Builders of robots and automatic machines need a motor that turns one axis, on its own or through a gearbox, to a commanded angle and holds it there under power. They need an AC servo motor with a built-in absolute position encoder. After a power cut the machine must know where the axis stands without a homing run, even if someone has moved it meanwhile. The machine has its own brake.

The motor bolts to a gearbox or machine plate that already exists, so oil can reach the shaft opening. It runs all day in workshop air with dust and splashed water. The amplifier and the encoder's backup cell stand in a cabinet. Both cables plug in on one side of the motor and don't move in service. About 10,000 are built a year. It is a middle-priced product: cost matters, but a stopped machine costs the user more.

| Item | Target or limit |
|---|---|
| Rated output | 2 kW at 2000 rpm, from a 200 V three-phase amplifier of the 50 A class |
| Short peak, top speed | 30 N m, 3000 rpm |
| Shaft load | 640 N radial at mid-key with 490 N axial, either way |
| Bearing life under that load | 10,000 h at 2000 rpm |
| Length behind mounting face | 190 mm at most |
| Reach from axis on plug side | 110 mm at most; other sides within the 130 mm flange |
| Mass | 11.5 kg at most |
| Surroundings | IP65, air up to 40 °C |
| Position | at least 100,000 steps a turn; turns counted with supply off |
| Flange | 130 mm square: spigot 110 h7, four 9 mm holes on 145 mm, M8 socket heads from behind |
| Shaft | 28 h6, 55 mm long, 50 usable; key 8 × 7 × 42; M8 in the end |
| Power plug | MIL-DTL-5015, 22-22 |
| Encoder plug | ten-contact push-pull; 5 V, RS-485, 3.6 V backup |

**Design reasoning**

**What the shaft has to deliver**

2 kW at 2000 rpm is 2000 / 209.4 = 9.55 N m, all day. The peak is three times that. The radial load acts 31 mm in front of the mounting face. With bearing centres 14 and 123 mm behind the face, the front one carries 640 × 154 / 109 = 904 N and the rear one 264 N.

**Getting 9.55 N m into 190 mm**

The end parts, bearings and encoder take 93 mm of length, so about 97 mm remains for the active stack. A permanent-magnet rotor 66 mm across and 78 mm long needs a shear of 9.55 / (2 × 0.267 litre) = 18 kPa at its surface, which is reasonable without a fan. An induction rotor of that diameter, at about half the shear, needs some 155 mm and doesn't fit.

I choose ten poles and twelve teeth with one coil each. With their insulators, the coil ends then stand only 10 mm out of the stack. Distributed coils need about 25 mm at each end, which makes the motor 201 mm long.

Ten poles against twelve teeth pull 60 times a turn, every 6°. The magnets stand in two rows turned 3° to each other, so that the main part of this cogging cancels.

**Winding and rotor**

Each phase has two coils in series and two such pairs in parallel. At 11 A a 1 mm wire carries 5.5 A, or 7 A/mm². I estimate 1 N m per ampere and 0.22 ohm a phase: 3 × 11² × 0.22 = 80 W in cold copper. The needle winds through 3 mm slot mouths into a one-piece ring. This costs a 2.6 mm lane of copper space in every slot, but avoids joining twelve segments.

Both cores are M400-50A sheet, 0.5 mm thick, 156 sheets each. At 1.56 million sheets of each kind a year, a progressive die that locks them into packs pays. PBT-GF30 end insulators and aramid liners keep the wire off the steel. The coils are soldered to a ring-shaped FR4 board, and the winding is potted.

At 3000 rpm a 14.6 g magnet pulls outward with 0.0146 × 0.031 × 314² = 45 N. That is 0.07 MPa on its 17 × 38.5 mm back, where the glue bears several even when hot, and a 0.3 mm glass band secures it. The running gap is 0.75 mm. Brass rings close the rotor and take the balancing cuts.

**A housing that leaves the bolt heads free**

A one-piece die-cast housing needs draft: 1.5° over 110 mm is 2.9 mm a side, all to be bored away. I use a 6063-T6 extrusion between two A380 die castings. Its section is a cross of 130 by 85 mm arms on a 131 mm circle. At the mounting holes this leaves 72.5 − 65.5 = 7 mm for a screw head of 6.5 mm radius. The head clears by a nominal 0.5 mm, but a normal washer doesn't.

The stator is shrunk in with 0.18 mm. At 160 °C the bore opens by 120 × 23.5e-6 × 140 = 0.39 mm, so the stack drops in. With frame and stack at 90 °C about half the interference remains, some 4 MPa of pressure. Even 1 MPa on the 29,400 mm² joint, with friction of 0.1, holds 176 N m, against 30 at peak. Four M5 screws on a radius of 69 mm pass the peak torque to the flange, 109 N each; clamped with 5 kN, each holds 500 N by the same friction.

**Locking the rotor at one end only**

Between the bearings, aluminium outgrows steel by 109 × 11.5e-6 × 70 = 0.09 mm, so only one bearing may be fixed. A spring-loaded pair alone is simpler, but its 150 N washer yields to the 490 N push.

So the front 6206 is locked both ways: on the shaft by a collar and a circlip, in the flange by a shoulder and a stamped S355 retainer. The rear 6204 slides against the wave washer. An outward pull loads the front bearing with 490 + 150 = 640 N. Its equivalent load is 0.56 × 904 + 1.7 × 640 = 1594 N; at a rating of 19.5 kN that gives about 15,000 h at 2000 rpm.

The C45 shaft is lightly stressed: about 11 MPa in bending at the relief under the front bearing's rear end, or 15 MPa with the peak torque. A notch factor of 4 makes that 60 MPa, where C45 bears some 250 in alternating bending. The mating sizes set its diameter, not strength.

**Keeping the encoder away from shaft loads**

With the glass disc on the motor shaft, heat moves it by 130 × 11.5e-6 × 70 = 0.10 mm, a quarter of its 0.4 mm gap to the grating. Bending of the loaded shaft adds to that. I give the encoder its own base, shaft and two small bearings. It costs length and parts, but is built aside and changed as a unit.

A moulded Oldham plate joins the shafts. Play of 0.01 mm at 6.5 mm radius is 0.09°, or 32 steps of a 17-bit disc, so sprung fingers press each dog against a flank. The dogs differ in width, and a pip on one face keeps the plate from going in turned over. It fits one way only, so the stored zero holds.

**Keeping water out and leads in**

A lip seal closes the shaft, with its sprung lip toward the gearbox. O-rings close the front spigot, the encoder's pilot and the cap. The rear seam can't have one, because the phase leads cross it in a notch 17 mm wide, half in the frame and half in the bracket. The bracket thus goes on over soldered leads. Sealant closes the seam, and the connector box covers the notch on a 2 mm gasket squeezed by 0.4.

Three 2 mm² phase leads run from the ring board to the power receptacle, whose contacts carry 46 A. Earth has its own M4 screw in the frame. The encoder harness lies in a loop over its board, so that it can be plugged with the cap held aside.

**Assembly and service**

1. Wind, connect and pot the stator, then drop it into the hot frame.
2. Build the rotor. Lock the front bearing into the flange, then press it onto the shaft. Fit circlip and seal.
3. Guide the rotor into the stator with a fixture, against the magnets' pull, and screw on the flange.
4. Fit earth lug, box and receptacle, and solder the leads while the rear is open.
5. Screw on the bracket with its washer and sealant, then tighten the box.
6. Add the coupling and the finished encoder, and store its zero.

Four M3 screws release the encoder with its cap. Two M6 holes in the flange push the motor off the machine. Opening the rear seam means new sealant.

**Check against the brief**

- Rated output: to be tested, turning and holding still. I estimate about 10 N m hot at 11 A.
- Peak torque: to be tested. It takes about 31 A cold and 34 A hot.
- 3000 rpm: to be tested. The winding generates 314 / √3 = 181 V, which leaves little of 200 V for torque. If it is too little, the coils need fewer turns and more current.
- Shaft load and bearing life: met by calculation, 15,000 h at the front bearing against 10,000. Grease life at 90 °C is to be tested.
- Length: met, 171.2 mm with labels, of 190. Plug-side reach: met, 98 of 110 mm. Other sides: met, 130 of 130 mm.
- Mass: met, 10.3 of 11.5 kg.
- IP65: to be tested on hardened shafts, with oil at the seal.
- Air at 40 °C: to be tested. I expect a frame at about 90 °C.
- Position: steps met, the disc gives 131,072 against 100,000. The turn counter, which runs on the backup cell, isn't drawn. It must be added to the encoder board and tested, like the accuracy.
- Flange, shaft and plugs: met as drawn (spigot 109.98 mm, shaft 27.99 mm), but the M8 heads pass the frame by only 0.5 mm, as much as a screw can shift in its 9 mm hole. The frame's 131 mm circle must shrink to give them room.
- Cost: not costed.

Weak spots that stay open:

- The box gasket bridges two separately milled parts, and any step between them uses up its squeeze. The step's limit must be worked out, or both seats milled as a pair.
- The shrink fit stretches the cold frame to 0.18 / 120 × 70,000 = 105 MPa on average, and about two thirds more in the 4.5 mm wall under the box seat, where a screw hole adds a local peak. That makes 175 MPa before the peak, over the 170 MPa minimum yield of 6063-T6, so the shrink must be reduced or the wall thickened, and first frames must prove it.
- No thermometer sits in the winding, so overload protection rests on the amplifier. The buyer has yet to say whether that is enough; if not, a thermistor must go between the coils.

One more weak spot: the seal runs on unhardened steel and will wear a track, which in time lets oil and water past its lip. The shaft must be hardened there before release, which adds an operation to its cost. The model still has the unhardened shaft.

design.py (build123d, millimetres) builds the pieces and their assembly, and ends with product, the parts list, where each made piece names the folder of its shop programs. Part 1 of 2:

FILE: design.py
"""AC servo motor, 130 mm flange, 2 kW at 2000 rpm, 200 V: ten poles, twelve coils, optical absolute encoder.

The motor's own frame: Z along the shaft toward the cap, zero on the mounting face; X toward the receptacles; Y up.
A size that ends in _AT is a station along Z. Sections are lists of (radius, z), with a corner radius where there is one.
"""

import functools
import math

from build123d import *


# Fits, on the diameter
K5, SMALL_K5 = 0.01, 0.004  # shafts under ball bearings
PILOT_PLAY, REAR_PILOT_PLAY = 0.06, 0.03  # spigots in their bores; the stator opens the frame's rear one a little
H7 = 0.015  # seats of the main bearings
PRESS, RING_PRESS, HUB_PRESS = 0.04, 0.06, 0.024  # rotor core, brass rings and coupling hub on their shafts
SHRINK = 0.18  # stator in the frame, joined at 160 C; at rated load in air of 40 C the frame reaches 90 C, and 0.09 is left, good for 1300 N m
P9, INTERLOCK_PRESS = 0.03, 0.02  # key in its keyway, a sheet's peg in the next one's pit
GLUE_GAP = 0.03
LEAD_IN = 0.5

# Castings, mouldings and seals
STOCK = 0.5  # left on cast faces that are machined
DRAFT, CORE_DRAFT, PIN_DRAFT, STEEP_DRAFT, MOULD_DRAFT = 1.5, 2.5, 4, 6, 1
CAST_R = 1
CORD, GROOVE_W, GROOVE_DEPTH = 1.5, 2, 1.2  # O-rings, squeezed by a fifth
SQUEEZED = 0.8  # share of its thickness that a flat gasket keeps
CLEARANCE = {2.5: 2.9, 3: 3.4, 4: 4.5, 5: 5.5}
PITCH = {2.5: 0.45, 3: 0.5, 4: 0.7, 5: 0.8, 6: 1, 8: 1.25}

# Bearings: bore, outside, width
FRONT_BEARING, REAR_BEARING, ENCODER_BEARING = (30, 62, 16), (20, 47, 14), (8, 16, 5)
FRONT_BEARING_AT, REAR_BEARING_AT = 6, 116
REAR_WASHER, ENCODER_WASHER = (46.4, 38, 0.6, 2), (15.7, 11.8, 0.25, 2.3)  # wave washers: outside, bore, strip, height as drawn into both seats
FRONT_SEAT_R, REAR_SEAT_R = (FRONT_BEARING[1] + H7) / 2, (REAR_BEARING[1] + H7) / 2
NIP = 0.15  # the outer ring stands proud of the hub, so that the retainer clamps it
RETAINER_AT = FRONT_BEARING_AT + FRONT_BEARING[2]
HUB_FACE = RETAINER_AT - NIP

SQUARE, OVER_CORNERS, FLANGE_T = 130, 165, 12
FLANGE_CORNER_R, FLANGE_EDGE_R = 6, 1.2
MOUNT_CIRCLE, MOUNT_HOLE = 145, 9
JACK_HOLES = [(48.5, 60), (-48.5, -60)]  # M6; a hexagon head passes the frame
SPIGOT_D, SPIGOT_H, SPIGOT_BORE = 109.98, 4, 102
WEB_AT, WEB_T = 0.5, 4
FACE_RIBS, FACE_RIB_H, FACE_RIB_TO = 4, 2, 46  # in the spigot's recess
SEAL = (30, 47, 7)  # DIN 3760 AS, its sprung lip toward the gearbox, grease between the lips
SEAL_AT, SEAL_BOSS_R, SEAL_STOP_R = -3, 27.5, 21  # the circlip, 40.5 when spread, passes the stop
SHOULDER_R, SHOULDER_RELIEF = 28, 1  # bears on the outer ring only
HUB_WALL, FLANGE_ROOM_R, PILOT_H = 4, 55, 6
RIB_T, FLANGE_RIB_TOP = 3, 13
RETAINER_CIRCLE, RETAINER_D, RETAINER_T, BOSS_D = 76, 88, 3, 8
RETAINER_THREAD, RETAINER_DRILL, COUNTERSINK_D = 9, 10.5, 9  # M4, blind
COUNTERBORE_D, COUNTERBORE_DEPTH = 9.5, 6.5
POCKET_CIRCLE, POCKET_W, POCKET_FROM, POCKET_DEPTH, FINGER_L, BOSS_POCKET = 121, 5, 4.5, 8.5, 10, (4, 7)  # they core out rim and bosses

# Frame
FRAME_L, ARM_W, WAIST_D, ARM_R, WAIST_R = 110, 85, 131, 4, 5
TIE_X, TIE_Y = 36, 59  # four M5 in a pinwheel, at each end
TIE_THREAD, TIE_DRILL = 13, 16
STATOR_D, FRONT_BORE_D, EXTRUDED_BORE_D = 120, 118, 117
BRACKET_PIN, BRACKET_PIN_PLACE, BRACKET_PIN_PROUD = (3, 12), (-57, -36), 6  # clocks the bracket, in the floor of one of its pockets, so that the box's seat is level
BRACKET_AT = FLANGE_T + FRAME_L

# Rear bracket, from its seam
BRACKET_T, BRACKET_EDGE_R, EAR_T, NOTCH_R = 11, 2, 4, 6
SEAT_FOOT_D, SEAT_FOOT_TOP, SEAT_FOOT_R, ENCODER_D, SEAT_TOP = 100, 13, 1.5, 98, 15.5
BRACKET_ROOM_R, CEILING, BOSS_BOTTOM, BRACKET_RIB_BOTTOM = 57.1, 8, 5, 5.5
HUB_MOUTH, HUB_FLOOR, TAIL_HOLE_D = -PILOT_H, 9.5, 37
BRACKET_RIBS = range(67, 360, 45)
RECESS_D, RECESS_FLOOR = 72, 12
WINDOW_W, WINDOW_H, WINDOW_R, WINDOW_DEPTH = 17, 6, 3.5, 17  # for the phase leads: a notch each side of the seam, so that the bracket goes on over them
SEAT_THREAD, SEAT_DRILL, SEAT_BOSS_D = 6.5, 7.5, 7  # M3
RELIEF_INSET, RELIEF_FROM, RELIEF_SLANT, RELIEF_H = 2.3, 10, 23, 3  # they core out the arms from the joint face

# Connector box and power receptacle: MIL-DTL-5015 shell 22 with insert 22-22, 1 3/8-18 UNEF, holes on a square of 31.75
BOX, BOX_R, BOX_H, BOX_AT, BOX_Y = 41, 3, 11.5, 112.5, 21
PIP_SPACING, PIP_R, PIP_PROUD = 22, 2.5, 0.7  # ejector pads along its foot
BOX_BORE, BOX_HOLES, POWER_HOLE = 35, 31.75, 3.2
BOX_GASKET_T, RECEPTACLE_GASKET_T = 2, 1  # the thick one bridges the seam
BOX_SEAT_CUT, BOX_SEAT_AT = 0.5, 91  # frame and bracket are both milled to one height over their bores
BOX_FOOT, BOX_LEDGE, BOX_LEAD = (34, 29, 31), 3, 8  # the foot's opening (diameter, width, length) keeps the gasket on that seat
STOP_D, STOP_HOLE = 5.2, 5.6  # bare bosses that set the gaskets' squeeze and earth the box
BOX_THREAD, BOX_DRILL, FRAME_BOX_THREAD, FRAME_BOX_DRILL = 5, 6, 6.5, 7.5  # M3
POWER_THREAD_D, POWER_PITCH, POWER_FLANGE_T, POWER_END = 34.9, 25.4 / 18, 2, 98
POWER_BACK, CONTACT_PITCH, PIN_D = 3.5, 9.7, 3.6  # four contacts of size 8
CUP_L, CUP_D, WELL_D, WELL_DEPTH = 4, 6.6, 5.3, 6.5  # their solder cups
EARTH_Y, EARTH_AT, EARTH_THREAD, EARTH_DRILL, LUG_T, LUG_L, LUG_BARREL = 29.5, 104, 8.5, 9.5, 0.8, 9, 3.4  # M4
FOOT_STOP_H, TOP_STOP_H = BOX_GASKET_T * SQUEEZED, RECEPTACLE_GASKET_T * SQUEEZED
BOX_SEAT_X = SQUARE / 2 - BOX_SEAT_CUT
BOX_X = BOX_SEAT_X + FOOT_STOP_H
POWER_X = BOX_X + BOX_H + TOP_STOP_H

# Stator: one ring, needle-wound through the slot mouths; 1 N m an ampere, 0.22 ohm a phase
TEETH, SHEET_T, STACK_L, STACK_AT = 12, 0.5, 78, 34
SHEETS = round(STACK_L / SHEET_T)
BORE_D, TOOTH_W, TOOTH_NECK, SLOT_BOTTOM, SLOT_MOUTH, TIP_T, SLOT_R = 67.5, 12, 36, 52, 3, 1.2, 0.3
INTERLOCK_D, INTERLOCK_H, STATOR_INTERLOCKS, ROTOR_INTERLOCKS = 2, 0.25, (57, 6), (21, 5)  # half-sheared pegs that lock each sheet in the next: radius, count
PEG_X, PEG_D, PEG_L = 56, 2, 2
LINER_T, LINER_OUT, LINER_LIP = 0.25, 2, 0.3  # the liner stands out of both ends of the stack, and covers the tooth's shoe to so far from the mouth
COIL_FROM, COIL_TO, NEEDLE_LANE, WIRE_D = 36.5, 51.4, 2.6, 1
BRIDGE_R, CHEEK_T, INNER_CHEEK, OUTER_CHEEK = 1, 1.4, (TOOTH_W, 6.5), (24, 10)  # cheeks: width, height
BRIDGE_H = LINER_OUT + BRIDGE_R
COIL_END_R, COIL_END_ANGLE, COIL_END_PROUD = 49.5, 7.5, 0.8
BOARD_T, RING_BOARD_D, RING_BOARD_BORE = 1.6, 111, 71
RING_BOARD_AT = STACK_AT + STACK_L + OUTER_CHEEK[1]
LEAD_PAD_R, LEAD_ANGLES, LEAD_D, LEAD_BEND_R = 41.5, (11, 22, 33), 2.4, 7.6
COIL_HOLE, LEAD_HOLE = 1.3, 2.1

# Rotor
POLES, CORE_FLAT, CORE_SEAT_D, SKEW = 10, 29, 34, 3
MAGNET_W, MAGNET_T, MAGNET_EDGE, BAND_T = 17, 3.7, 1.4, 0.3
MAGNET_L = 38.5  # shorter than its pack, so that it lies flat and clears the ring and the other row
BALANCE_D, BALANCE_BORE, BALANCE_T = 2 * (CORE_FLAT + MAGNET_T), CORE_SEAT_D + PRESS - RING_PRESS, 3
BALANCE_RELIEF_D, BALANCE_RELIEF = 46, 0.35  # for the end sheet's pegs
TAB_W, TAB_H, CORE_KEYWAY_W, CORE_KEYWAY_DEPTH = 3.9, 1.5, 4, 2

# Shaft: 28 h6 up to a square shoulder, key to DIN 6885 A; ground between centres to DIN 332, D M8 in the tip and A 2.5 x 5.3 in the tail
SHAFT_D, SHAFT_OUT, SHAFT_USABLE, TIP_CHAMFER = 27.99, 55, 50, 1
KEY_W, KEY_H, KEY_L, KEY_FROM_TIP, KEYWAY_DEPTH, KEY_ANGLE = 8, 7, 42, 3, 4, 70
END_THREAD, END_DRILL = 25, 30  # M8
TIP_CENTRE, TAIL_CENTRE, CENTRE_ANGLE = (12.2, 8.4, 6), (5.3, 2.5, 5.5), 60  # cone, bore behind it, its depth
SEAL_TRACK_D, SEAL_RAMP, COLLAR_D, REAR_SHOULDER_D, TAIL_D, TAIL_FACE = 29.96, (0.3, 0.6), 38, 26, 16, 131
FRONT_CLIP = (28.6, 1.5, 1.6, 3.5, 5)  # DIN 471: groove diameter, clip, groove width, height of its back and of its lugs
RELIEF_W, RELIEF_DEPTH = 2, 0.3  # for the grinding wheel

# Oldham coupling: a thin greased plate with four windows, for two dogs on each shaft
# In each window a finger holds the dog against a rigid flank with 3.8 N. The disc asks 1.5 N at peak acceleration, and the plate slides with 3 N
# The dogs' widths and a pip that enters the tail's centre let it go together one way only, which keeps the commutation
MOTOR_DOGS, ENCODER_DOGS, DOG_H, DOG_BORE = (5, 2.5), (4, 2.5), 3, 10
COUPLING_D, COUPLING_T, COUPLING_FLOAT = 35, 1.5, 0.25
COUPLING_BOSS, COUPLING_PIP = (6.8, 0.75), (3, 1.5)  # diameter, height; the bosses keep the plate where both pairs of dogs are full width
WINDOW_FROM, SPRING_TIP, SPRING_ROOT, SPRING_T, SPRING_SLIT = 3.7, 5.2, 14.5, 1.4, 1
SPRING_PAD_L, SPRING_PAD_H, SPRING_GRIP = 1.8, 0.5, 0.15
HUB_T, HUB_COLLAR_D, HUB_LEAD_IN = 2.5, 10, 0.3
TAIL_END = TAIL_FACE + DOG_H

# Encoder; its base from the bracket's seat
BASE_AT, BASE_T = BRACKET_AT + SEAT_TOP, 4.5
SCREW_CIRCLE, MOUNT_ANGLE, CAP_SCREW_ANGLE = 88, 43, 55
DOWEL_D, DOWEL_L, DOWEL_PROUD, DOWEL_HOLE, DOWEL_DEPTH = 2, 8, 1, 2.5, 4.5
BASE_WEB_T, BASE_PILOT_H, BASE_PILOT_BORE, BASE_HUB_D, BASE_LIP_D, BASE_LIP_T = 3.5, 3, 65, 22, 14, 1
BEARING_GAP, SPACER_D = 2, 10  # a wave washer in it preloads the pair, back to back, while the outer rings' glue sets
POST_R, POST_D, POST_ANGLES, POST_TOP, POST_THREAD, POST_DRILL = 24.5, 6, (60, 180, 300), 17.5, 6, 7.5
ENCODER_BOARD_D, ENCODER_BOARD_FLAT, ENCODER_BOARD_CORNER = 62, 22, 4
DISC_D, DISC_T, DISC_BORE, DISC_AT, DISC_SEAT_D, DISC_SEAT_T = 39, 1, 10, 152, 18, 1
COUNTER_MAGNET = (6, 3)  # 40 kA/m at the turn counter over it
TRACK_R, OPTICS_ANGLE, LED_LEADS_R, LED_PITCH, LED_HOLE = 16.5, 120, 23.5, 2.54, 0.9
DETECTOR, DETECTOR_T, GRATING_T = 5, 1, 0.6
RING_WALL, HOOD_FROM, HOOD_TO, HOOD_W, HOOD_H = 1.5, 13, 26.5, 7.5, 7.5
RING_PLAY = 0.4  # between dust ring and board, which seats on its posts alone
SOCKET_X, SOCKET_PITCH, SOCKET_H, PLUG_TOP = 13, 1.25, 4.2, 7  # JST GH
ENCODER_BEARING_AT = BASE_AT + BASE_LIP_T
BASE_HUB_TOP = BASE_LIP_T + 2 * ENCODER_BEARING[2] + BEARING_GAP
COUPLING_AT = TAIL_FACE + COUPLING_FLOAT + COUPLING_BOSS[1]
ENCODER_SHAFT_AT = COUPLING_AT + COUPLING_T + COUPLING_BOSS[1] + COUPLING_FLOAT
ENCODER_BOARD_AT = BASE_AT + POST_TOP

# Cap, labels and encoder receptacle
LENGTH, CAP_D, CAP_T, CAP_EDGE_R, CAP_ROOT_R = 171, 74, 1, 3.5, 2.5
CAP_FLAT, CAP_FLAT_R, CAP_CORD_D, SIGNAL_GASKET_T = 34, 12, 79, 0.5
SIGNAL_AT, SIGNAL_D, SIGNAL_H = 157, 14.5, 9.5
SIGNAL_FLANGE, SIGNAL_FLANGE_T, SIGNAL_HOLES, SIGNAL_BACK, SIGNAL_CUTOUT, SIGNAL_PITCH = 19, 1.5, 14, 5, 12, 2.4
CLINCH_HOLE = 4.2
LABEL_T, LABEL_R = 0.2, 1.5
WARNING_LABEL, TYPE_LABEL = (11, 30, -8.5, -3), (25, 34, 14.5, -3)  # width, height, X, Y
RATING_PLATE, RATING_PLATE_AT = (56, 36), 52  # on the frame, beside the box
CAP_AT = BASE_AT + BASE_T
SIGNAL_X = CAP_FLAT + SIGNAL_GASKET_T * SQUEEZED

# Screws with captive washers: thread, length, head diameter, head height, key, [(washer diameter, thickness)]
TIE_SCREW = (5, 16, 8.5, 5, 4, [(9, 1.2)])
ENCODER_SCREW = (3, 12, 5.5, 3, 2.5, [(7, 0.5), (5.9, 0.7)])
CAP_SCREW = (3, 6, 5.6, 2.4, 0, [(6, 0.5), (5.5, 0.7)])
EARTH_SCREW = (4, 8, 8, 3.1, 0, [(8, 0.8)])
BOX_SCREW, SIGNAL_SCREW = (3, 20, 5.6, 2.4, 0, []), (2.5, 5, 5, 2.1, 0, [])  # self-sealing


def polar(radius, angle):
    return radius * math.cos(math.radians(angle)), radius * math.sin(math.radians(angle))


def lean(depth, angle):
    """How far a wall with that draft moves over a depth."""
    return depth * math.tan(math.radians(angle))


def both_sides(angle):
    """Four angles, mirrored about X and Y."""
    return angle, 180 - angle, 180 + angle, 360 - angle


def square_pattern(side, x=0, y=0):
    return [(x + u * side / 2, y + v * side / 2) for u, v in ((1, 1), (-1, 1), (-1, -1), (1, -1))]


TIE_HOLES = [(TIE_X, TIE_Y), (-TIE_Y, TIE_X), (-TIE_X, -TIE_Y), (TIE_Y, -TIE_X)]
MOUNT_HOLES = [polar(MOUNT_CIRCLE / 2, a) for a in both_sides(45)]
RETAINER_HOLES = [polar(RETAINER_CIRCLE / 2, a) for a in both_sides(45)]
ENCODER_HOLES = [polar(SCREW_CIRCLE / 2, a) for a in both_sides(MOUNT_ANGLE)]
CAP_HOLES = [polar(SCREW_CIRCLE / 2, a) for a in both_sides(CAP_SCREW_ANGLE)]
DOWEL = (-SCREW_CIRCLE / 2, 0)
POSTS = [polar(POST_R, a) for a in POST_ANGLES]
BOX_SCREWS = square_pattern(BOX_HOLES, BOX_Y, BOX_AT)  # (Y, Z)
FRAME_BOX_HOLES = [(y, z - FLANGE_T) for y, z in BOX_SCREWS if z < BRACKET_AT]
BRACKET_BOX_HOLES = [(y, z - BRACKET_AT) for y, z in BOX_SCREWS if z > BRACKET_AT]
TOOTH_ANGLES = [k * 360 / TEETH for k in range(TEETH)]
HALF_SLOT = 180 / TEETH
STATOR_PEGS = [polar(STATOR_INTERLOCKS[0], HALF_SLOT + k * 360 / STATOR_INTERLOCKS[1]) for k in range(STATOR_INTERLOCKS[1])]
ROTOR_PEGS = [polar(ROTOR_INTERLOCKS[0], k * 360 / ROTOR_INTERLOCKS[1]) for k in range(ROTOR_INTERLOCKS[1])]
LEAD_PADS = [polar(LEAD_PAD_R, a) for a in LEAD_ANGLES]
LED_PADS = [tuple(Vector(LED_LEADS_R, side * LED_PITCH / 2).rotate(Axis.Z, OPTICS_ANGLE))[:2] for side in (-1, 1)]


def outline(corners, plane=Plane.XY):
    """A face through the corners; a third number rounds a corner."""
    with BuildSketch(plane) as sketch:
        with BuildLine():
            FilletPolyline(*[c[:2] for c in corners], radius=[c[2] if len(c) > 2 else 0 for c in corners], close=True)
        make_face()
    return sketch.sketch


def section(corners):
    """Half of a round piece, to be revolved about Z."""
    return outline(corners, Plane.XZ)


def blind_hole(diameter, depth, drill=None, drill_depth=None):
    """A drilled hole that goes down from z = 0, tapped to a depth if a smaller drill is given."""
    r, end = (drill or diameter) / 2, drill_depth or depth
    step = [(diameter / 2, -depth), (r, -depth)] if drill else []
    with BuildPart() as hole:
        revolve(section([(0, 1), (diameter / 2, 1), *step, (r, -end), (0, -end - lean(r, 20))]), Axis.Z)
    return hole.part


def core_pins(sketch, depth):
    """What a die's pins and blades keep free in a casting, going up from the sketch."""
    with BuildPart() as pins:
        extrude(sketch, depth, dir=(0, 0, 1), taper=PIN_DRAFT)
        fillet(pins.edges().group_by(Axis.Z)[-1], 0.8)
    return pins.part


def tap_drill(thread):
    return {2.5: 2.05, 3: 2.5, 4: 3.3, 5: 4.2, 6: 5, 8: 6.8}[thread]


def tapped_hole(thread, depth, drill_depth):
    return blind_hole(thread, depth, tap_drill(thread), drill_depth)


def centre_hole(cone, bore, depth):
    """A centre that goes down from z = 0: its cone, and the bore that clears the machine's point."""
    cone_end = (cone - bore) / 2 / lean(1, CENTRE_ANGLE / 2)
    with BuildPart() as hole:
        revolve(section([(0, 0), (cone / 2, 0), (bore / 2, -cone_end), (bore / 2, -depth), (0, -depth - lean(bore / 2, 20))]), Axis.Z)
    return hole.part


def between_dogs(widths):
    """What is cut from a shaft's end, above z = 0, to leave a dog toward +X and one toward -X."""
    with BuildPart() as cut:
        Cylinder(TAIL_D, DOG_H + 1, align=(Align.CENTER, Align.CENTER, Align.MIN))
        for way, width in zip((1, -1), widths):
            half = [(width / 2, 0), (width / 2, DOG_H - LEAD_IN), (width / 2 - LEAD_IN, DOG_H)]
            extrude(outline([*half, *[(-y, z) for y, z in half[::-1]]], Plane.YZ), TAIL_D, dir=(way, 0, 0), mode=Mode.SUBTRACT)
        Cylinder(DOG_BORE / 2, DOG_H + 1, align=(Align.CENTER, Align.CENTER, Align.MIN))
    return cut.part


def interlocked_sheet(face, places):
    with BuildPart() as sheet:
        extrude(face, SHEET_T)
        for z, diameter, mode in ((0, INTERLOCK_D, Mode.SUBTRACT), (SHEET_T, INTERLOCK_D + INTERLOCK_PRESS, Mode.ADD)):
            with BuildSketch(Plane.XY.offset(z)):
                with Locations(*places):
                    Circle(diameter / 2)
            extrude(amount=INTERLOCK_H, mode=mode)
    return sheet.part


def pilot_contour(bore, face):
    """A spigot that enters the frame's bore, from its root to its tip, with the groove of its O-ring."""
    r, groove, side = (bore - PILOT_PLAY) / 2, bore / 2 - GROOVE_DEPTH, (PILOT_H - GROOVE_W) / 2
    steps = [(r, 0), (r, side), (groove, side), (groove, side + GROOVE_W), (r, side + GROOVE_W), (r, PILOT_H - LEAD_IN), (r - LEAD_IN, PILOT_H)]
    return [(radius, face + z) for radius, z in steps]


# ---------------------------------------------------------------- housing

FLANGE_REAR_BORE = [(FRONT_SEAT_R + LEAD_IN, HUB_FACE), (FRONT_SEAT_R, HUB_FACE - LEAD_IN), (FRONT_SEAT_R, FRONT_BEARING_AT), (SEAL_STOP_R, FRONT_BEARING_AT)]
FLANGE_SEAL_BORE = [(SEAL[1] / 2 + LEAD_IN, SEAL_AT), (SEAL[1] / 2, SEAL_AT + 2 * LEAD_IN), (SEAL[1] / 2, SEAL_AT + SEAL[2]), (SEAL_STOP_R, SEAL_AT + SEAL[2])]
FLANGE_SPIGOT = [(SPIGOT_D / 2 - LEAD_IN, -SPIGOT_H), (SPIGOT_D / 2, LEAD_IN - SPIGOT_H), (SPIGOT_D / 2, 0)]
FLANGE_PILOT = pilot_contour(FRONT_BORE_D, FLANGE_T)


@functools.cache
def flange_casting():
    front, rear, web = -STOCK, FLANGE_T + STOCK, WEB_AT + WEB_T
    nose, hub_top, pilot_top = -SPIGOT_H - STOCK, HUB_FACE + STOCK, FLANGE_T + PILOT_H + STOCK
    short, hub_r, pilot_r = lean(SPIGOT_H + 1, STEEP_DRAFT), FRONT_SEAT_R + HUB_WALL, FRONT_BORE_D / 2 + STOCK
    seal_r, seal_floor, shoulder = SEAL[1] / 2 - STOCK / 2, SEAL_AT + SEAL[2] - STOCK, FRONT_BEARING_AT + STOCK
    with BuildPart() as casting:
        with BuildSketch(Plane.XY.offset(front)) as plate:
            Rectangle(SQUARE, SQUARE)
            Circle(OVER_CORNERS / 2, mode=Mode.INTERSECT)
            fillet(plate.vertices(), FLANGE_CORNER_R)
        extrude(amount=rear - front, taper=DRAFT)
        fillet(casting.edges().group_by(Axis.Z)[-1], FLANGE_EDGE_R)
        Hole(FLANGE_ROOM_R + 2)
        revolve(section([
            (SEAL_STOP_R - STOCK - 0.3, seal_floor), (seal_r - lean(SEAL[2], 4), seal_floor, 0.8), (seal_r, SEAL_AT - STOCK),
            (SEAL_BOSS_R, SEAL_AT - STOCK, 0.8), (SEAL_BOSS_R + short, WEB_AT, CAST_R), (SPIGOT_BORE / 2 - short, WEB_AT, CAST_R), (SPIGOT_BORE / 2, nose, 0.8),
            (SPIGOT_D / 2 + STOCK, nose), (SPIGOT_D / 2 + STOCK + 0.3, front, 0.8), (pilot_r + 2, front), (pilot_r + 2, rear),
            (pilot_r + 0.3, rear, 0.8), (pilot_r, pilot_top), (FLANGE_ROOM_R + lean(pilot_top - web, 3), pilot_top), (FLANGE_ROOM_R, web, 2 * CAST_R),
            (hub_r + lean(hub_top - web, CORE_DRAFT), web, 2 * CAST_R), (hub_r, hub_top), (FRONT_SEAT_R - STOCK / 2, hub_top),
            (FRONT_SEAT_R - STOCK / 2 - lean(FRONT_BEARING[2], CORE_DRAFT), shoulder, 0.8), (SHOULDER_R + 0.2, shoulder),
            (SHOULDER_R, FRONT_BEARING_AT - SHOULDER_RELIEF, 0.8), (SEAL_STOP_R - STOCK, FRONT_BEARING_AT - SHOULDER_RELIEF)]), Axis.Z)
        with BuildSketch(Plane.XY.offset(web - 1)):  # bosses for the retainer's screws
            with Locations(*RETAINER_HOLES):
                Circle(BOSS_D / 2 + lean(hub_top - web + 1, CORE_DRAFT))
        extrude(amount=hub_top - web + 1, taper=CORE_DRAFT)
        with BuildSketch(Plane.XY.offset(web - 1)):  # ribs from hub to rim
            with PolarLocations((hub_r + FLANGE_ROOM_R) / 2, 8):
                Rectangle(FLANGE_ROOM_R - hub_r + 4, RIB_T + 1)
        extrude(amount=FLANGE_RIB_TOP - web + 1, taper=3)
        fillet(casting.edges(Select.NEW).filter_by(lambda e: e.center().Z < FLANGE_RIB_TOP - 0.01), 0.8)
        with BuildSketch(Plane.XY.offset(WEB_AT)):  # ribs in the spigot's recess
            with PolarLocations((SEAL_BOSS_R - 1 + FACE_RIB_TO) / 2, FACE_RIBS):
                RectangleRounded(FACE_RIB_TO - SEAL_BOSS_R + 1, RIB_T, CAST_R)
        extrude(amount=-FACE_RIB_H, taper=STEEP_DRAFT)
        fillet(casting.edges(Select.NEW).filter_by(lambda e: e.center().Z > WEB_AT - FACE_RIB_H + 0.01), 0.6)
        with BuildSketch(Plane.XY.offset(front)):  # cored mounting holes
            with Locations(*MOUNT_HOLES):
                Circle(MOUNT_HOLE / 2 - STOCK / 2)
        extrude(amount=rear - front, taper=3, mode=Mode.SUBTRACT)
        with BuildSketch(Plane.XY.offset(front)) as leads:  # of the counterbores and jacking holes, and their like in every corner
            with PolarLocations(0, 4):
                for diameter, (x, y) in ((COUNTERBORE_D, TIE_HOLES[0]), (tap_drill(6), JACK_HOLES[0])):
                    with Locations((x, y), (y, x)):
                        Circle((diameter - STOCK) / 2)
        add(core_pins(leads.sketch, COUNTERBORE_DEPTH), mode=Mode.SUBTRACT)
        with BuildSketch(Plane.XY.offset(front)) as pockets:  # round the spigot
            with PolarLocations(0, 8):
                SlotArc(Edge.make_circle(POCKET_CIRCLE / 2, start_angle=POCKET_FROM, end_angle=45 - POCKET_FROM), POCKET_W)
        add(core_pins(pockets.sketch, POCKET_DEPTH), mode=Mode.SUBTRACT)
        with BuildSketch(Plane.XY.offset(front)) as fingers:  # from their ends, out toward the mounting holes
            for side in (-1, 1):
                with PolarLocations((POCKET_CIRCLE + FINGER_L) / 2 - 2, 4, 45 + side * (POCKET_FROM + 2)):
                    SlotOverall(FINGER_L, POCKET_W - 1.5)
        add(core_pins(fingers.sketch, POCKET_DEPTH - 1), mode=Mode.SUBTRACT)
        with BuildSketch(Plane.XY.offset(WEB_AT)) as pockets:  # under the bosses
            with Locations(*RETAINER_HOLES):
                Circle(BOSS_POCKET[0] / 2)
        add(core_pins(pockets.sketch, BOSS_POCKET[1]), mode=Mode.SUBTRACT)
    return casting.part


def make_front_flange():
    far, over = OVER_CORNERS / 2 + 1, RETAINER_AT + 2
    with BuildPart() as flange:
        add(flange_casting())
        revolve(section([(0, -SPIGOT_H - 2), (far, -SPIGOT_H - 2), (far, 0), *FLANGE_SPIGOT[::-1], (SEAL_BOSS_R + 2, -SPIGOT_H), (SEAL_BOSS_R + 2, SEAL_AT),
                         *FLANGE_SEAL_BORE, *FLANGE_REAR_BORE[::-1], (FLANGE_ROOM_R - 5, HUB_FACE), (FLANGE_ROOM_R - 5, FLANGE_T + PILOT_H),
                         *FLANGE_PILOT[::-1], (far, FLANGE_T), (far, over), (0, over)]), Axis.Z, mode=Mode.SUBTRACT)
        with Locations(Plane.XY.reverse()):
            with Locations(*[(x, -y) for x, y in TIE_HOLES]):
                CounterBoreHole(CLEARANCE[5] / 2, COUNTERBORE_D / 2, COUNTERBORE_DEPTH)
        with Locations(*MOUNT_HOLES):
            Hole(MOUNT_HOLE / 2)
        with Locations(*JACK_HOLES):
            Hole(6 / 2)
        retainer_hole = tapped_hole(4, RETAINER_THREAD, RETAINER_DRILL)
        with Locations(*[(x, y, HUB_FACE) for x, y in RETAINER_HOLES]):
            add(retainer_hole, mode=Mode.SUBTRACT)
    return flange.part


def frame_outline(z=0):
    with BuildSketch(Plane.XY.offset(z)) as cross:
        Circle(WAIST_D / 2)
        Rectangle(SQUARE, SQUARE, mode=Mode.INTERSECT)
        Rectangle(SQUARE, ARM_W)
        Rectangle(ARM_W, SQUARE)
        corners = cross.vertices().filter_by(lambda v: math.hypot(v.X, v.Y) > WAIST_D / 2 + 1)
        hollows = cross.vertices().filter_by(lambda v: max(abs(v.X), abs(v.Y)) < SQUARE / 2 - 1)
        fillet(corners, ARM_R)
        fillet(cross.vertices().filter_by(lambda v: any((v.center() - h.center()).length < 0.01 for h in hollows)), WAIST_R)
    return cross.sketch


FRAME_BORE = [(STATOR_D / 2 + LEAD_IN, FRAME_L), (STATOR_D / 2, FRAME_L - 2 * LEAD_IN), (STATOR_D / 2, STACK_AT - FLANGE_T),
              (FRONT_BORE_D / 2, STACK_AT - FLANGE_T), (FRONT_BORE_D / 2, 2 * LEAD_IN), (FRONT_BORE_D / 2 + LEAD_IN, 0)]
SIDE = Plane.YZ.offset(BOX_SEAT_X)  # the seat of the connector box


def box_seat(seam):
    """What is milled from the side of frame and bracket, whose seam lies at that height."""
    with BuildPart() as cut:
        with BuildSketch(SIDE):
            with Locations((0, seam + BOX_SEAT_AT - BRACKET_AT)):
                Rectangle(SQUARE, 2 * BOX, align=(Align.CENTER, Align.MIN))
        extrude(amount=2)
    return cut.part


def lead_notch(end, way):
    """A notch in the box's seat that is open one way along Z and ends at that height."""
    with BuildPart() as notch:
        with BuildSketch(SIDE):
            with Locations((BOX_Y, end + way * 2 * WINDOW_H)):
                RectangleRounded(WINDOW_W, 4 * WINDOW_H, WINDOW_R)
        extrude(amount=-WINDOW_DEPTH)
    return notch.part


def make_frame():
    with BuildPart() as frame:
        extrude(frame_outline(), FRAME_L)
        revolve(section([(0, 0), (0, FRAME_L), *FRAME_BORE]), Axis.Z, mode=Mode.SUBTRACT)
        add([box_seat(FRAME_L), lead_notch(FRAME_L - WINDOW_H, 1)], mode=Mode.SUBTRACT)
        tie_hole, box_hole, earth_hole = tapped_hole(5, TIE_THREAD, TIE_DRILL), tapped_hole(3, FRAME_BOX_THREAD, FRAME_BOX_DRILL), tapped_hole(4, EARTH_THREAD, EARTH_DRILL)
        pin_hole = blind_hole(BRACKET_PIN[0], BRACKET_PIN[1] - BRACKET_PIN_PROUD)
        with Locations(*[Pos(x, y, FRAME_L) for x, y in TIE_HOLES], *[Pos(x, y) * Rot(X=180) for x, y in TIE_HOLES]):
            add(tie_hole, mode=Mode.SUBTRACT)
        with Locations((*BRACKET_PIN_PLACE, FRAME_L)):
            add(pin_hole, mode=Mode.SUBTRACT)
        with Locations(SIDE):
            with Locations(*FRAME_BOX_HOLES):
                add(box_hole, mode=Mode.SUBTRACT)
            with Locations((EARTH_Y, EARTH_AT - FLANGE_T)):
                add(earth_hole, mode=Mode.SUBTRACT)
    return frame.part


BRACKET_PILOT_R = (STATOR_D - REAR_PILOT_PLAY) / 2
BRACKET_PILOT = [(BRACKET_PILOT_R, 0), (BRACKET_PILOT_R, LEAD_IN - PILOT_H), (BRACKET_PILOT_R - LEAD_IN, -PILOT_H)]
BRACKET_PIN_HOLE = (BRACKET_PIN[0] + 0.1, BRACKET_PIN_PROUD + LEAD_IN)
BRACKET_HUB_BORE = [(REAR_SEAT_R + LEAD_IN, HUB_MOUTH), (REAR_SEAT_R, HUB_MOUTH + LEAD_IN), (REAR_SEAT_R, HUB_FLOOR), (TAIL_HOLE_D / 2, HUB_FLOOR)]
BRACKET_RECESS = [(RECESS_D / 2 + GROOVE_W, SEAT_TOP), (RECESS_D / 2 + GROOVE_W, SEAT_TOP - GROOVE_DEPTH), (RECESS_D / 2 + 0.3, SEAT_TOP - GROOVE_DEPTH),
                  (RECESS_D / 2, SEAT_TOP - GROOVE_DEPTH - 0.3), (RECESS_D / 2, RECESS_FLOOR), (TAIL_HOLE_D / 2, RECESS_FLOOR)]


@functools.cache
def bracket_casting():
    front, top, pilot_end, mouth = -STOCK, SEAT_TOP + STOCK, -PILOT_H - STOCK, HUB_MOUTH - STOCK
    pilot_r, hub_r, seat_r, floor = STATOR_D / 2 + STOCK, REAR_SEAT_R + HUB_WALL, REAR_SEAT_R - STOCK / 2, HUB_FLOOR - STOCK
    with BuildPart() as casting:
        extrude(frame_outline(front), BRACKET_T - front, taper=DRAFT)
        fillet(casting.edges().group_by(Axis.Z)[-1], BRACKET_EDGE_R)
        with BuildSketch(Plane.XY.offset(EAR_T)):  # notches for the screw heads
            for quarter in range(4):
                with Locations(Rot(Z=90 * quarter) * Pos(TIE_X - NOTCH_R + STOCK, TIE_Y - NOTCH_R + STOCK)):
                    RectangleRounded(4 * NOTCH_R, 4 * NOTCH_R, NOTCH_R - STOCK, align=Align.MIN)
        extrude(amount=BRACKET_T, taper=-3.5, mode=Mode.SUBTRACT)
        Hole(BRACKET_ROOM_R + 2)
        revolve(section([
            (TAIL_HOLE_D / 2 - STOCK - 0.4, floor), (seat_r - lean(floor - mouth, CORE_DRAFT), floor, 0.8), (seat_r, mouth), (hub_r, mouth),
            (hub_r + lean(CEILING - mouth, CORE_DRAFT), CEILING, 2 * CAST_R), (BRACKET_ROOM_R, CEILING, CAST_R), (BRACKET_ROOM_R + lean(CEILING - pilot_end, 2), pilot_end),
            (pilot_r, pilot_end), (pilot_r + 0.3, front, 0.8), (pilot_r + 1.5, front), (pilot_r + 1.5, BRACKET_T),
            (SEAT_FOOT_D / 2 + 0.2, BRACKET_T, SEAT_FOOT_R), (SEAT_FOOT_D / 2, SEAT_FOOT_TOP), (ENCODER_D / 2, SEAT_FOOT_TOP, 0.6), (ENCODER_D / 2 - 0.2, top),
            (RECESS_D / 2 - STOCK / 2, top), (RECESS_D / 2 - STOCK - 0.2, RECESS_FLOOR + STOCK, 0.8), (TAIL_HOLE_D / 2 - STOCK, RECESS_FLOOR + STOCK)]), Axis.Z)
        with BuildSketch(Plane.XY.offset(CEILING + 1)):  # bosses for the encoder's screws
            with Locations(*ENCODER_HOLES):
                Circle(SEAT_BOSS_D / 2)
        extrude(amount=BOSS_BOTTOM - CEILING - 1, taper=STEEP_DRAFT)
        fillet(casting.edges(Select.NEW), 0.8)
        with BuildSketch(*[Plane.YZ.rotated((0, 0, a)).offset(hub_r - 1) for a in BRACKET_RIBS]):  # ribs, clear of the phase leads
            with Locations((0, CEILING + 1)):
                Trapezoid(RIB_T + 1, CEILING + 1 - BRACKET_RIB_BOTTOM, 90 - STEEP_DRAFT, rotation=180, align=(Align.CENTER, Align.MIN))
        extrude(amount=BRACKET_ROOM_R - hub_r + 2)
        fillet(casting.edges(Select.NEW).filter_by(lambda e: e.center().Z > BRACKET_RIB_BOTTOM + 0.01), 0.8)
        x, reach, notch_y = SQUARE / 2 - RELIEF_INSET, ARM_W / 2 - RELIEF_INSET, BOX_Y + WINDOW_W / 2
        across = lambda y: [(x, y), (x - lean(y - RELIEF_FROM, RELIEF_SLANT), y)]
        wedge = lambda y: [(x, RELIEF_FROM), *across(y)]
        parted = wedge(notch_y - 1), across(notch_y + RELIEF_INSET)[::-1] + across(reach)  # under the box, a bridge keeps the leads' notch shut
        with BuildSketch(Plane.XY.offset(front)) as pockets:
            for corners, way, turns in ((wedge(TIE_X - NOTCH_R), -1, range(0, 360, 90)), (wedge(reach), 1, range(90, 360, 90)), *[(part, 1, [0]) for part in parted]):
                pocket = outline([(u, way * v, 1.2) for u, v in corners][::way])
                with Locations(*[Rot(Z=a) for a in turns]):
                    add(pocket)
        add(core_pins(pockets.sketch, RELIEF_H - front), mode=Mode.SUBTRACT)
    return casting.part


def make_rear_bracket():
    far, under, over = OVER_CORNERS / 2, HUB_MOUTH - 2, SEAT_TOP + 2
    with BuildPart() as bracket:
        add(bracket_casting())
        revolve(section([(0, under), (far, under), (far, 0), *BRACKET_PILOT, *BRACKET_HUB_BORE, *BRACKET_RECESS[::-1], (far, SEAT_TOP), (far, over), (0, over)]), Axis.Z, mode=Mode.SUBTRACT)
        add([box_seat(0), lead_notch(WINDOW_H, -1)], mode=Mode.SUBTRACT)
        with Locations(*TIE_HOLES):
            Hole(CLEARANCE[5] / 2)
        seat_hole, box_hole, dowel_hole = tapped_hole(3, SEAT_THREAD, SEAT_DRILL), tapped_hole(3, BOX_THREAD, BOX_DRILL), blind_hole(DOWEL_D + 0.1, DOWEL_DEPTH)
        with Locations(Plane.XY.offset(SEAT_TOP)):
            with Locations(*ENCODER_HOLES):
                add(seat_hole, mode=Mode.SUBTRACT)
            with Locations(DOWEL):
                add(dowel_hole, mode=Mode.SUBTRACT)
        with Locations(SIDE):
            with Locations(*BRACKET_BOX_HOLES):
                add(box_hole, mode=Mode.SUBTRACT)
        pin_hole = blind_hole(*BRACKET_PIN_HOLE)
        with Locations(Pos(*BRACKET_PIN_PLACE) * Rot(X=180)):
            add(pin_hole, mode=Mode.SUBTRACT)
    return bracket.part


def box_opening(z=0):
    with BuildSketch(Plane.XY.offset(z)) as opening:
        Circle(BOX_FOOT[0] / 2)
        Rectangle(*BOX_FOOT[1:], mode=Mode.INTERSECT)
    return opening.sketch


@functools.cache
def box_casting():
    with BuildPart() as casting:
        with BuildSketch():
            RectangleRounded(BOX, BOX, BOX_R)
        extrude(amount=BOX_H, taper=DRAFT)
        with GridLocations(BOX - 2 * (PIP_R - PIP_PROUD), PIP_SPACING, 2, 2):
            Cone(PIP_R, PIP_R / 2, 2 * PIP_R, align=(Align.CENTER, Align.CENTER, Align.MIN))
        for face, height in ((Plane.XY.offset(BOX_H), TOP_STOP_H), (Plane.XY.reverse(), FOOT_STOP_H)):
            with BuildSketch(face):
                with Locations(*square_pattern(BOX_HOLES)):
                    Circle(STOP_D / 2)
            extrude(amount=height, taper=STEEP_DRAFT)
        with BuildSketch(Plane.XY.offset(BOX_H)):
            Circle(BOX_BORE / 2)
        extrude(amount=BOX_LEDGE - BOX_H, taper=3, mode=Mode.SUBTRACT)
        extrude(box_opening(BOX_LEDGE), -BOX_LEDGE, taper=3, mode=Mode.SUBTRACT)
        with BuildSketch(Plane.XY.offset(-FOOT_STOP_H)) as leads:  # of the screw holes
            with Locations(*square_pattern(BOX_HOLES)):
                Circle(CLEARANCE[3] / 2 - 0.1)
        add(core_pins(leads.sketch, BOX_LEAD), mode=Mode.SUBTRACT)
    return casting.part


def make_connector_box():
    with BuildPart() as box:
        add(box_casting())
        with Locations(*square_pattern(BOX_HOLES)):
            Hole(CLEARANCE[3] / 2)
    return box.part


def square_gasket(opening, thickness):
    with BuildPart() as gasket:
        with BuildSketch():
            RectangleRounded(BOX, BOX, BOX_R)
            add(opening, mode=Mode.SUBTRACT)
            with Locations(*square_pattern(BOX_HOLES)):
                Circle(STOP_HOLE / 2, mode=Mode.SUBTRACT)
        extrude(amount=thickness)
    return gasket.part


def make_box_gasket():
    return square_gasket(box_opening(), BOX_GASKET_T)


def make_receptacle_gasket():
    return square_gasket(Circle(BOX_BORE / 2), RECEPTACLE_GASKET_T)


def make_bearing_retainer():
    with BuildPart() as retainer:
        with BuildSketch():
            Circle(RETAINER_D / 2)
            Circle(SHOULDER_R, mode=Mode.SUBTRACT)
        extrude(amount=RETAINER_T)
        with Locations(*[(x, y, RETAINER_T) for x, y in RETAINER_HOLES]):
            CounterSinkHole(CLEARANCE[4] / 2, COUNTERSINK_D / 2, counter_sink_angle=90)
    return retainer.part


# ---------------------------------------------------------------- stator


def from_tooth(x, y):
    """A point beside a tooth that lies along X, seen from the slot next to it."""
    return tuple(Vector(x, y).rotate(Axis.Z, -HALF_SLOT))[:2]


def slot_corners():
    """One slot along X, from its mouth round to its mouth."""
    half = [(BORE_D / 2 - 1, -SLOT_MOUTH / 2), (BORE_D / 2 + TIP_T, -SLOT_MOUTH / 2, SLOT_R), (*from_tooth(TOOTH_NECK, TOOTH_W / 2), SLOT_R), (*from_tooth(SLOT_BOTTOM, TOOTH_W / 2), SLOT_R)]
    return [*half, (SLOT_BOTTOM / math.cos(math.radians(HALF_SLOT)), 0), *[(c[0], -c[1], *c[2:]) for c in half[::-1]]]


@functools.cache
def stator_face():
    slot = outline(slot_corners())
    with BuildSketch() as face:
        Circle((STATOR_D + SHRINK) / 2)
        Circle(BORE_D / 2, mode=Mode.SUBTRACT)
        with PolarLocations(0, TEETH, HALF_SLOT):
            add(slot, mode=Mode.SUBTRACT)
        with PolarLocations(PEG_X, TEETH):
            Circle(PEG_D / 2, mode=Mode.SUBTRACT)
    return face.sketch


def make_stator_lamination():
    return interlocked_sheet(stator_face(), STATOR_PEGS)


@functools.cache
def make_slot_liner():
    tip, neck = (Vector(c[:2]) for c in slot_corners()[1:3])
    along = (neck - tip).normalized()
    lip, inward = tip + along * LINER_LIP, along.rotate(Axis.Z, 90) * LINER_T
    fold = neck + (inward + Vector(from_tooth(0, LINER_T))) / (1 + inward.normalized().dot(Vector(from_tooth(0, 1))))
    half = [from_tooth(SLOT_BOTTOM - LINER_T, TOOTH_W / 2 + LINER_T), *[(p.X, p.Y) for p in (fold, lip + inward, lip)], *slot_corners()[2:4]]
    slant = math.cos(math.radians(HALF_SLOT))
    corners = [((SLOT_BOTTOM - LINER_T) / slant, 0), *half, (SLOT_BOTTOM / slant, 0), *[(c[0], -c[1], *c[2:]) for c in half[::-1]]]
    with BuildPart() as liner:
        extrude(outline(corners, Plane.XY.offset(-LINER_OUT)), STACK_L + 2 * LINER_OUT, dir=(0, 0, 1))
    return liner.part


@functools.cache
def make_insulator():
    inner, outer = COIL_FROM - 0.1 - CHEEK_T / 2, SLOT_BOTTOM + 0.1 + CHEEK_T / 2
    with BuildPart() as insulator:
        with BuildSketch(Plane.YZ.offset(inner)) as bridge:  # it backs the liners' ends, and the wire is wound over it
            Trapezoid(TOOTH_W, BRIDGE_H, 90 - MOULD_DRAFT, align=(Align.CENTER, Align.MIN))
            fillet(bridge.vertices().group_by(Axis.Y)[-1], BRIDGE_R)
        extrude(amount=outer - inner)
        for x, (width, height) in ((inner, INNER_CHEEK), (outer, OUTER_CHEEK)):
            with BuildSketch():
                with Locations((x, 0)):
                    Rectangle(CHEEK_T, width)
            extrude(amount=height, taper=MOULD_DRAFT)
        with BuildSketch():  # foot with the peg that goes into the yoke
            with Locations((outer, 0)):
                Rectangle(PEG_X + PEG_D - outer, 3 * PEG_D, align=(Align.MIN, Align.CENTER))
        extrude(amount=CHEEK_T, taper=MOULD_DRAFT)
        with BuildSketch():
            with Locations((PEG_X, 0)):
                Circle(PEG_D / 2 - 0.05)
        extrude(amount=-PEG_L, taper=3)
    return insulator.part


@functools.cache
def make_coil():
    window_w, window_l, corner = TOOTH_W + 2 * LINER_T, STACK_L + 2 * BRIDGE_H, BRIDGE_R
    with BuildPart() as coil:
        for x in (COIL_FROM, COIL_TO):  # more layers lie where the slot is wider
            build = lean(x, HALF_SLOT) - (NEEDLE_LANE + window_w) / 2
            with BuildSketch(Plane.YZ.offset(x)):
                with Locations((0, STACK_L / 2)):
                    RectangleRounded(window_w + 2 * build, window_l + 2 * build, corner + build)
        loft(ruled=True)
        with BuildSketch(Plane.YZ):
            with Locations((0, STACK_L / 2)):
                RectangleRounded(window_w, window_l, corner)
        extrude(amount=SLOT_BOTTOM, mode=Mode.SUBTRACT)
        with BuildSketch(Plane.XY.offset(STACK_L + 2 * BRIDGE_H)):  # start and end of the wire
            with Locations(polar(COIL_END_R, COIL_END_ANGLE), polar(COIL_END_R, -COIL_END_ANGLE)):
                Circle(WIRE_D / 2)
        extrude(amount=OUTER_CHEEK[1] + BOARD_T + COIL_END_PROUD - 2 * BRIDGE_H)
    return coil.part


COIL_PLACES = [Rot(Z=a) for a in TOOTH_ANGLES]
LINER_PLACES = [Rot(Z=a + HALF_SLOT) for a in TOOTH_ANGLES]
INSULATOR_PLACES = [Rot(Z=a) * Rot(X=180) for a in TOOTH_ANGLES] + [Pos(Z=STACK_L) * Rot(Z=a) for a in TOOTH_ANGLES]


def make_potting():
    bore, wide, head = BORE_D / 2 + 0.2, FRONT_BORE_D / 2 - 0.2, OUTER_CHEEK[1]
    narrow, yoke, low = RING_BOARD_D / 2 + 0.3, PEG_X - PEG_D + 0.5, INNER_CHEEK[1] + 1.5
    with BuildPart() as potting:
        revolve(section([(bore, -low), (RETAINER_D / 2 + 0.5, -low), (COIL_TO - 1, -head - 0.5), (wide, -head - 0.5),
                         (wide, 0), (yoke, 0), (yoke, STACK_L), (wide, STACK_L), (wide, STACK_L + 3),
                         (narrow, STACK_L + 3), (narrow, STACK_L + head), (LEAD_PAD_R + 5, STACK_L + head), (LEAD_PAD_R + 3, STACK_L + head - 1.5), (bore, STACK_L + head - 1.5)]), Axis.Z)
        extrude(stator_face(), STACK_L, mode=Mode.SUBTRACT)
        with BuildSketch(Plane.XY.offset(STACK_L)):
            with Locations(*STATOR_PEGS):
                Circle((INTERLOCK_D + INTERLOCK_PRESS) / 2)
        extrude(amount=INTERLOCK_H, mode=Mode.SUBTRACT)
        for piece, places in ((make_slot_liner(), LINER_PLACES), (make_insulator(), INSULATOR_PLACES), (make_coil(), COIL_PLACES)):
            with Locations(*places):
                add(piece, mode=Mode.SUBTRACT)
    return potting.solids().sort_by(SortBy.VOLUME)[-1]


def make_connection_board():
    with BuildPart() as board:
        with BuildSketch():
            Circle(RING_BOARD_D / 2)
            Circle(RING_BOARD_BORE / 2, mode=Mode.SUBTRACT)
            with PolarLocations(COIL_END_R, 2 * TEETH, COIL_END_ANGLE):
                Circle(COIL_HOLE / 2, mode=Mode.SUBTRACT)
            with Locations(*LEAD_PADS):
                Circle(LEAD_HOLE / 2, mode=Mode.SUBTRACT)
        extrude(amount=BOARD_T)
    return board.part


# ---------------------------------------------------------------- rotor

CORE_FROM, CORE_TO = STACK_AT - BALANCE_T, STACK_AT + STACK_L + BALANCE_T
REAR_JOURNAL_END = REAR_BEARING_AT + REAR_BEARING[2] + LEAD_IN
FRONT_JOURNAL_R, REAR_JOURNAL_R, CORE_SEAT_R = (FRONT_BEARING[0] + K5) / 2, (REAR_BEARING[0] + K5) / 2, (CORE_SEAT_D + PRESS) / 2
HUB_SHOULDER_AT = SHAFT_USABLE - SHAFT_OUT
FRONT_GROOVES = [(SHAFT_D / 2 - RELIEF_DEPTH, HUB_SHOULDER_AT - RELIEF_W, HUB_SHOULDER_AT), (FRONT_CLIP[0] / 2, FRONT_BEARING_AT - FRONT_CLIP[2], FRONT_BEARING_AT),
                 (FRONT_JOURNAL_R - RELIEF_DEPTH, RETAINER_AT - RELIEF_W, RETAINER_AT)]  # radius, from, to
REAR_GROOVES = [(REAR_JOURNAL_R - RELIEF_DEPTH, REAR_BEARING_AT, REAR_BEARING_AT + RELIEF_W), (CORE_SEAT_R - RELIEF_DEPTH, CORE_FROM, CORE_FROM + RELIEF_W / 2)]

SHAFT_FRONT = [(SHAFT_D / 2 - TIP_CHAMFER, -SHAFT_OUT), (SHAFT_D / 2, TIP_CHAMFER - SHAFT_OUT), (SHAFT_D / 2, HUB_SHOULDER_AT), (SEAL_TRACK_D / 2 - SEAL_RAMP[0], HUB_SHOULDER_AT),
               (SEAL_TRACK_D / 2, HUB_SHOULDER_AT + SEAL_RAMP[1]), (SEAL_TRACK_D / 2, FRONT_BEARING_AT - 1), (FRONT_JOURNAL_R, FRONT_BEARING_AT - 0.5),
               (FRONT_JOURNAL_R, RETAINER_AT), (COLLAR_D / 2 - LEAD_IN, RETAINER_AT), (COLLAR_D / 2, RETAINER_AT + LEAD_IN)]
SHAFT_REAR = [(TAIL_D / 2 - LEAD_IN, TAIL_END), (TAIL_D / 2, TAIL_END - LEAD_IN), (TAIL_D / 2, REAR_JOURNAL_END), (REAR_JOURNAL_R - LEAD_IN, REAR_JOURNAL_END),
              (REAR_JOURNAL_R, REAR_JOURNAL_END - LEAD_IN), (REAR_JOURNAL_R, REAR_BEARING_AT), (REAR_SHOULDER_D / 2, REAR_BEARING_AT), (REAR_SHOULDER_D / 2, CORE_TO),
              (CORE_SEAT_R - LEAD_IN, CORE_TO), (CORE_SEAT_R, CORE_TO - 2 * LEAD_IN), (CORE_SEAT_R, CORE_FROM), (COLLAR_D / 2, CORE_FROM)]
KEY_AT = KEY_FROM_TIP - SHAFT_OUT + KEY_L / 2


def make_shaft():
    with BuildPart() as shaft:
        revolve(section([(0, -SHAFT_OUT), *SHAFT_FRONT, *SHAFT_REAR[::-1], (0, TAIL_END)]), Axis.Z)
        for r, a, b in FRONT_GROOVES + REAR_GROOVES:
            revolve(section([(r, a), (COLLAR_D, a), (COLLAR_D, b), (r, b)]), Axis.Z, mode=Mode.SUBTRACT)
        with BuildSketch(Plane.YZ.offset(SHAFT_D / 2 - KEYWAY_DEPTH)):
            with Locations((0, KEY_AT)):
                SlotOverall(KEY_L, KEY_W - P9, rotation=90)
        extrude(amount=KEY_H, mode=Mode.SUBTRACT)
        with BuildSketch(Plane.YZ.offset(CORE_SEAT_D / 2 - CORE_KEYWAY_DEPTH)):  # for the laminations' tabs
            with Locations((0, (STACK_AT + CORE_TO) / 2)):
                SlotCenterToCenter(CORE_TO - STACK_AT, CORE_KEYWAY_W, rotation=90)
        extrude(amount=KEY_H, mode=Mode.SUBTRACT)
        tail, tip = [between_dogs(MOTOR_DOGS), centre_hole(*TAIL_CENTRE)], [tapped_hole(8, END_THREAD, END_DRILL), centre_hole(*TIP_CENTRE)]
        for place, cuts in ((Pos(Z=TAIL_FACE), tail), (Pos(Z=-SHAFT_OUT) * Rot(X=180), tip)):
            for cut in cuts:
                with Locations(place):
                    add(cut, mode=Mode.SUBTRACT)
    return shaft.part


@functools.cache
def rotor_face():
    with BuildSketch() as face:  # its flats lie half the skew off its tab, and the front one of the two packs is turned over
        RegularPolygon(CORE_FLAT, POLES, major_radius=False, rotation=180 / POLES - SKEW / 2)
        fillet(face.vertices(), 1)
        Circle(CORE_SEAT_D / 2, mode=Mode.SUBTRACT)
        with Locations((CORE_SEAT_D / 2, 0)):
            RectangleRounded(2 * TAB_H, TAB_W, 0.4)
    return face.sketch


def make_rotor_lamination():
    return interlocked_sheet(rotor_face(), ROTOR_PEGS)


def make_balance_ring():
    with BuildPart() as ring:
        with BuildSketch():
            Circle(BALANCE_D / 2)
            Circle(BALANCE_BORE / 2, mode=Mode.SUBTRACT)
        extrude(amount=BALANCE_T)
        chamfer(ring.edges().filter_by(GeomType.CIRCLE).group_by(Axis.Z)[-1], LEAD_IN)
        with BuildSketch():
            Circle(BALANCE_RELIEF_D / 2)
        extrude(amount=BALANCE_RELIEF, mode=Mode.SUBTRACT)
    return ring.part


def make_magnet():
    with BuildPart() as magnet:
        with BuildSketch():
            with BuildLine():
                back = Polyline((MAGNET_EDGE, -MAGNET_W / 2), (0, -MAGNET_W / 2), (0, MAGNET_W / 2), (MAGNET_EDGE, MAGNET_W / 2))
                ThreePointArc(back @ 1, (MAGNET_T, 0), back @ 0)
            make_face()
        extrude(amount=MAGNET_L, dir=(0, 0, 1))
    return magnet.part


def make_ring(outside, bore, height):
    with BuildPart() as ring:
        with BuildSketch():
            Circle(outside / 2)
            Circle(bore / 2, mode=Mode.SUBTRACT)
        extrude(amount=height)
    return ring.part


def make_band():
    return make_ring(BALANCE_D + 2 * BAND_T, BALANCE_D, STACK_L + 2 * (BALANCE_T - LEAD_IN))


def make_key():
    with BuildPart() as key:
        with BuildSketch():
            SlotOverall(KEY_L, KEY_W, rotation=90)
        extrude(amount=KEY_H)
        chamfer(key.edges().filter_by(Plane.XY), 0.3)
    return key.part


# ---------------------------------------------------------------- encoder

BASE_BORE_R = (ENCODER_BEARING[1] + GLUE_GAP) / 2
BASE_BORE = [(BASE_BORE_R + 0.3, BASE_HUB_TOP), (BASE_BORE_R, BASE_HUB_TOP - 0.3), (BASE_BORE_R, BASE_LIP_T), (BASE_LIP_D / 2, BASE_LIP_T), (BASE_LIP_D / 2, -1)]
BASE_PILOT = [((RECESS_D - PILOT_PLAY) / 2 - LEAD_IN, -BASE_PILOT_H), ((RECESS_D - PILOT_PLAY) / 2, LEAD_IN - BASE_PILOT_H), ((RECESS_D - PILOT_PLAY) / 2, 0)]
BASE_LAND_R = CAP_D / 2 - 2 * CAP_T


@functools.cache
def base_casting():
    low, top, hub_top, post_top = -BASE_PILOT_H - STOCK, BASE_T + STOCK, BASE_HUB_TOP + STOCK, POST_TOP + STOCK
    rim, pilot_r, bore_r, lip_r = ENCODER_D / 2 + STOCK, RECESS_D / 2 + STOCK, BASE_BORE_R - STOCK / 2, BASE_LIP_D / 2 - STOCK
    with BuildPart() as casting:
        revolve(section([
            (lip_r - 0.4, 0), (BASE_PILOT_BORE / 2 - 0.4, 0, CAST_R), (BASE_PILOT_BORE / 2, low, 0.8), (pilot_r, low), (pilot_r + 0.3, -STOCK, 0.8), (rim + 0.3, -STOCK), (rim, top),
            (BASE_LAND_R, top), (BASE_LAND_R - 1, BASE_WEB_T), (BASE_HUB_D / 2 + lean(hub_top - BASE_WEB_T, 3), BASE_WEB_T, 0.8), (BASE_HUB_D / 2, hub_top),
            (bore_r, hub_top), (bore_r - lean(hub_top - BASE_LIP_T, 3), BASE_LIP_T + STOCK), (lip_r, BASE_LIP_T + STOCK)]), Axis.Z)
        with BuildSketch(Plane.XY.offset(BASE_WEB_T)):  # posts for the board
            with Locations(*POSTS):
                Circle(POST_D / 2 + lean(post_top - BASE_WEB_T, CORE_DRAFT))
        extrude(amount=post_top - BASE_WEB_T, taper=CORE_DRAFT)
        fillet(casting.edges().filter_by(GeomType.CIRCLE).filter_by(lambda e: e.radius < POST_D and abs(e.center().Z - BASE_WEB_T) < 0.01), 0.8)
    return casting.part


def make_encoder_base():
    rim, under, over = ENCODER_D / 2, -BASE_PILOT_H - 2, POST_TOP + 2
    with BuildPart() as base:
        add(base_casting())
        revolve(section([(0, -1), *BASE_BORE[::-1], (BASE_HUB_D / 2 + 2, BASE_HUB_TOP), (BASE_HUB_D / 2 + 2, POST_TOP), (rim, POST_TOP), (rim, over), (0, over)]), Axis.Z, mode=Mode.SUBTRACT)
        revolve(section([(BASE_HUB_D, under), (rim + 2, under), (rim + 2, BASE_T + 2), (BASE_LAND_R - 3, BASE_T + 2), (BASE_LAND_R - 3, BASE_T), (rim, BASE_T), (rim, 0),
                         *BASE_PILOT[::-1], (BASE_HUB_D, -BASE_PILOT_H)]), Axis.Z, mode=Mode.SUBTRACT)
        for diameter, places in ((CLEARANCE[3], ENCODER_HOLES), (3, CAP_HOLES), (DOWEL_D, [DOWEL])):
            with Locations(*places):
                Hole(diameter / 2)
        with BuildSketch(Plane.XY.offset(BASE_T)):  # groove for the cap's O-ring
            Circle((CAP_CORD_D + CORD + GROOVE_W) / 2)
            Circle((CAP_CORD_D + CORD - GROOVE_W) / 2, mode=Mode.SUBTRACT)
        extrude(amount=-GROOVE_DEPTH, mode=Mode.SUBTRACT)
        post_hole = tapped_hole(3, POST_THREAD, POST_DRILL)
        with Locations(*[(x, y, POST_TOP) for x, y in POSTS]):
            add(post_hole, mode=Mode.SUBTRACT)
    return base.part


ENCODER_JOURNAL_R = (ENCODER_BEARING[0] + SMALL_K5) / 2
DISC_SEAT = DISC_AT - ENCODER_SHAFT_AT
ENCODER_SHAFT_L = DISC_SEAT + DISC_T + 0.2
HUB_L = ENCODER_BEARING_AT - ENCODER_SHAFT_AT
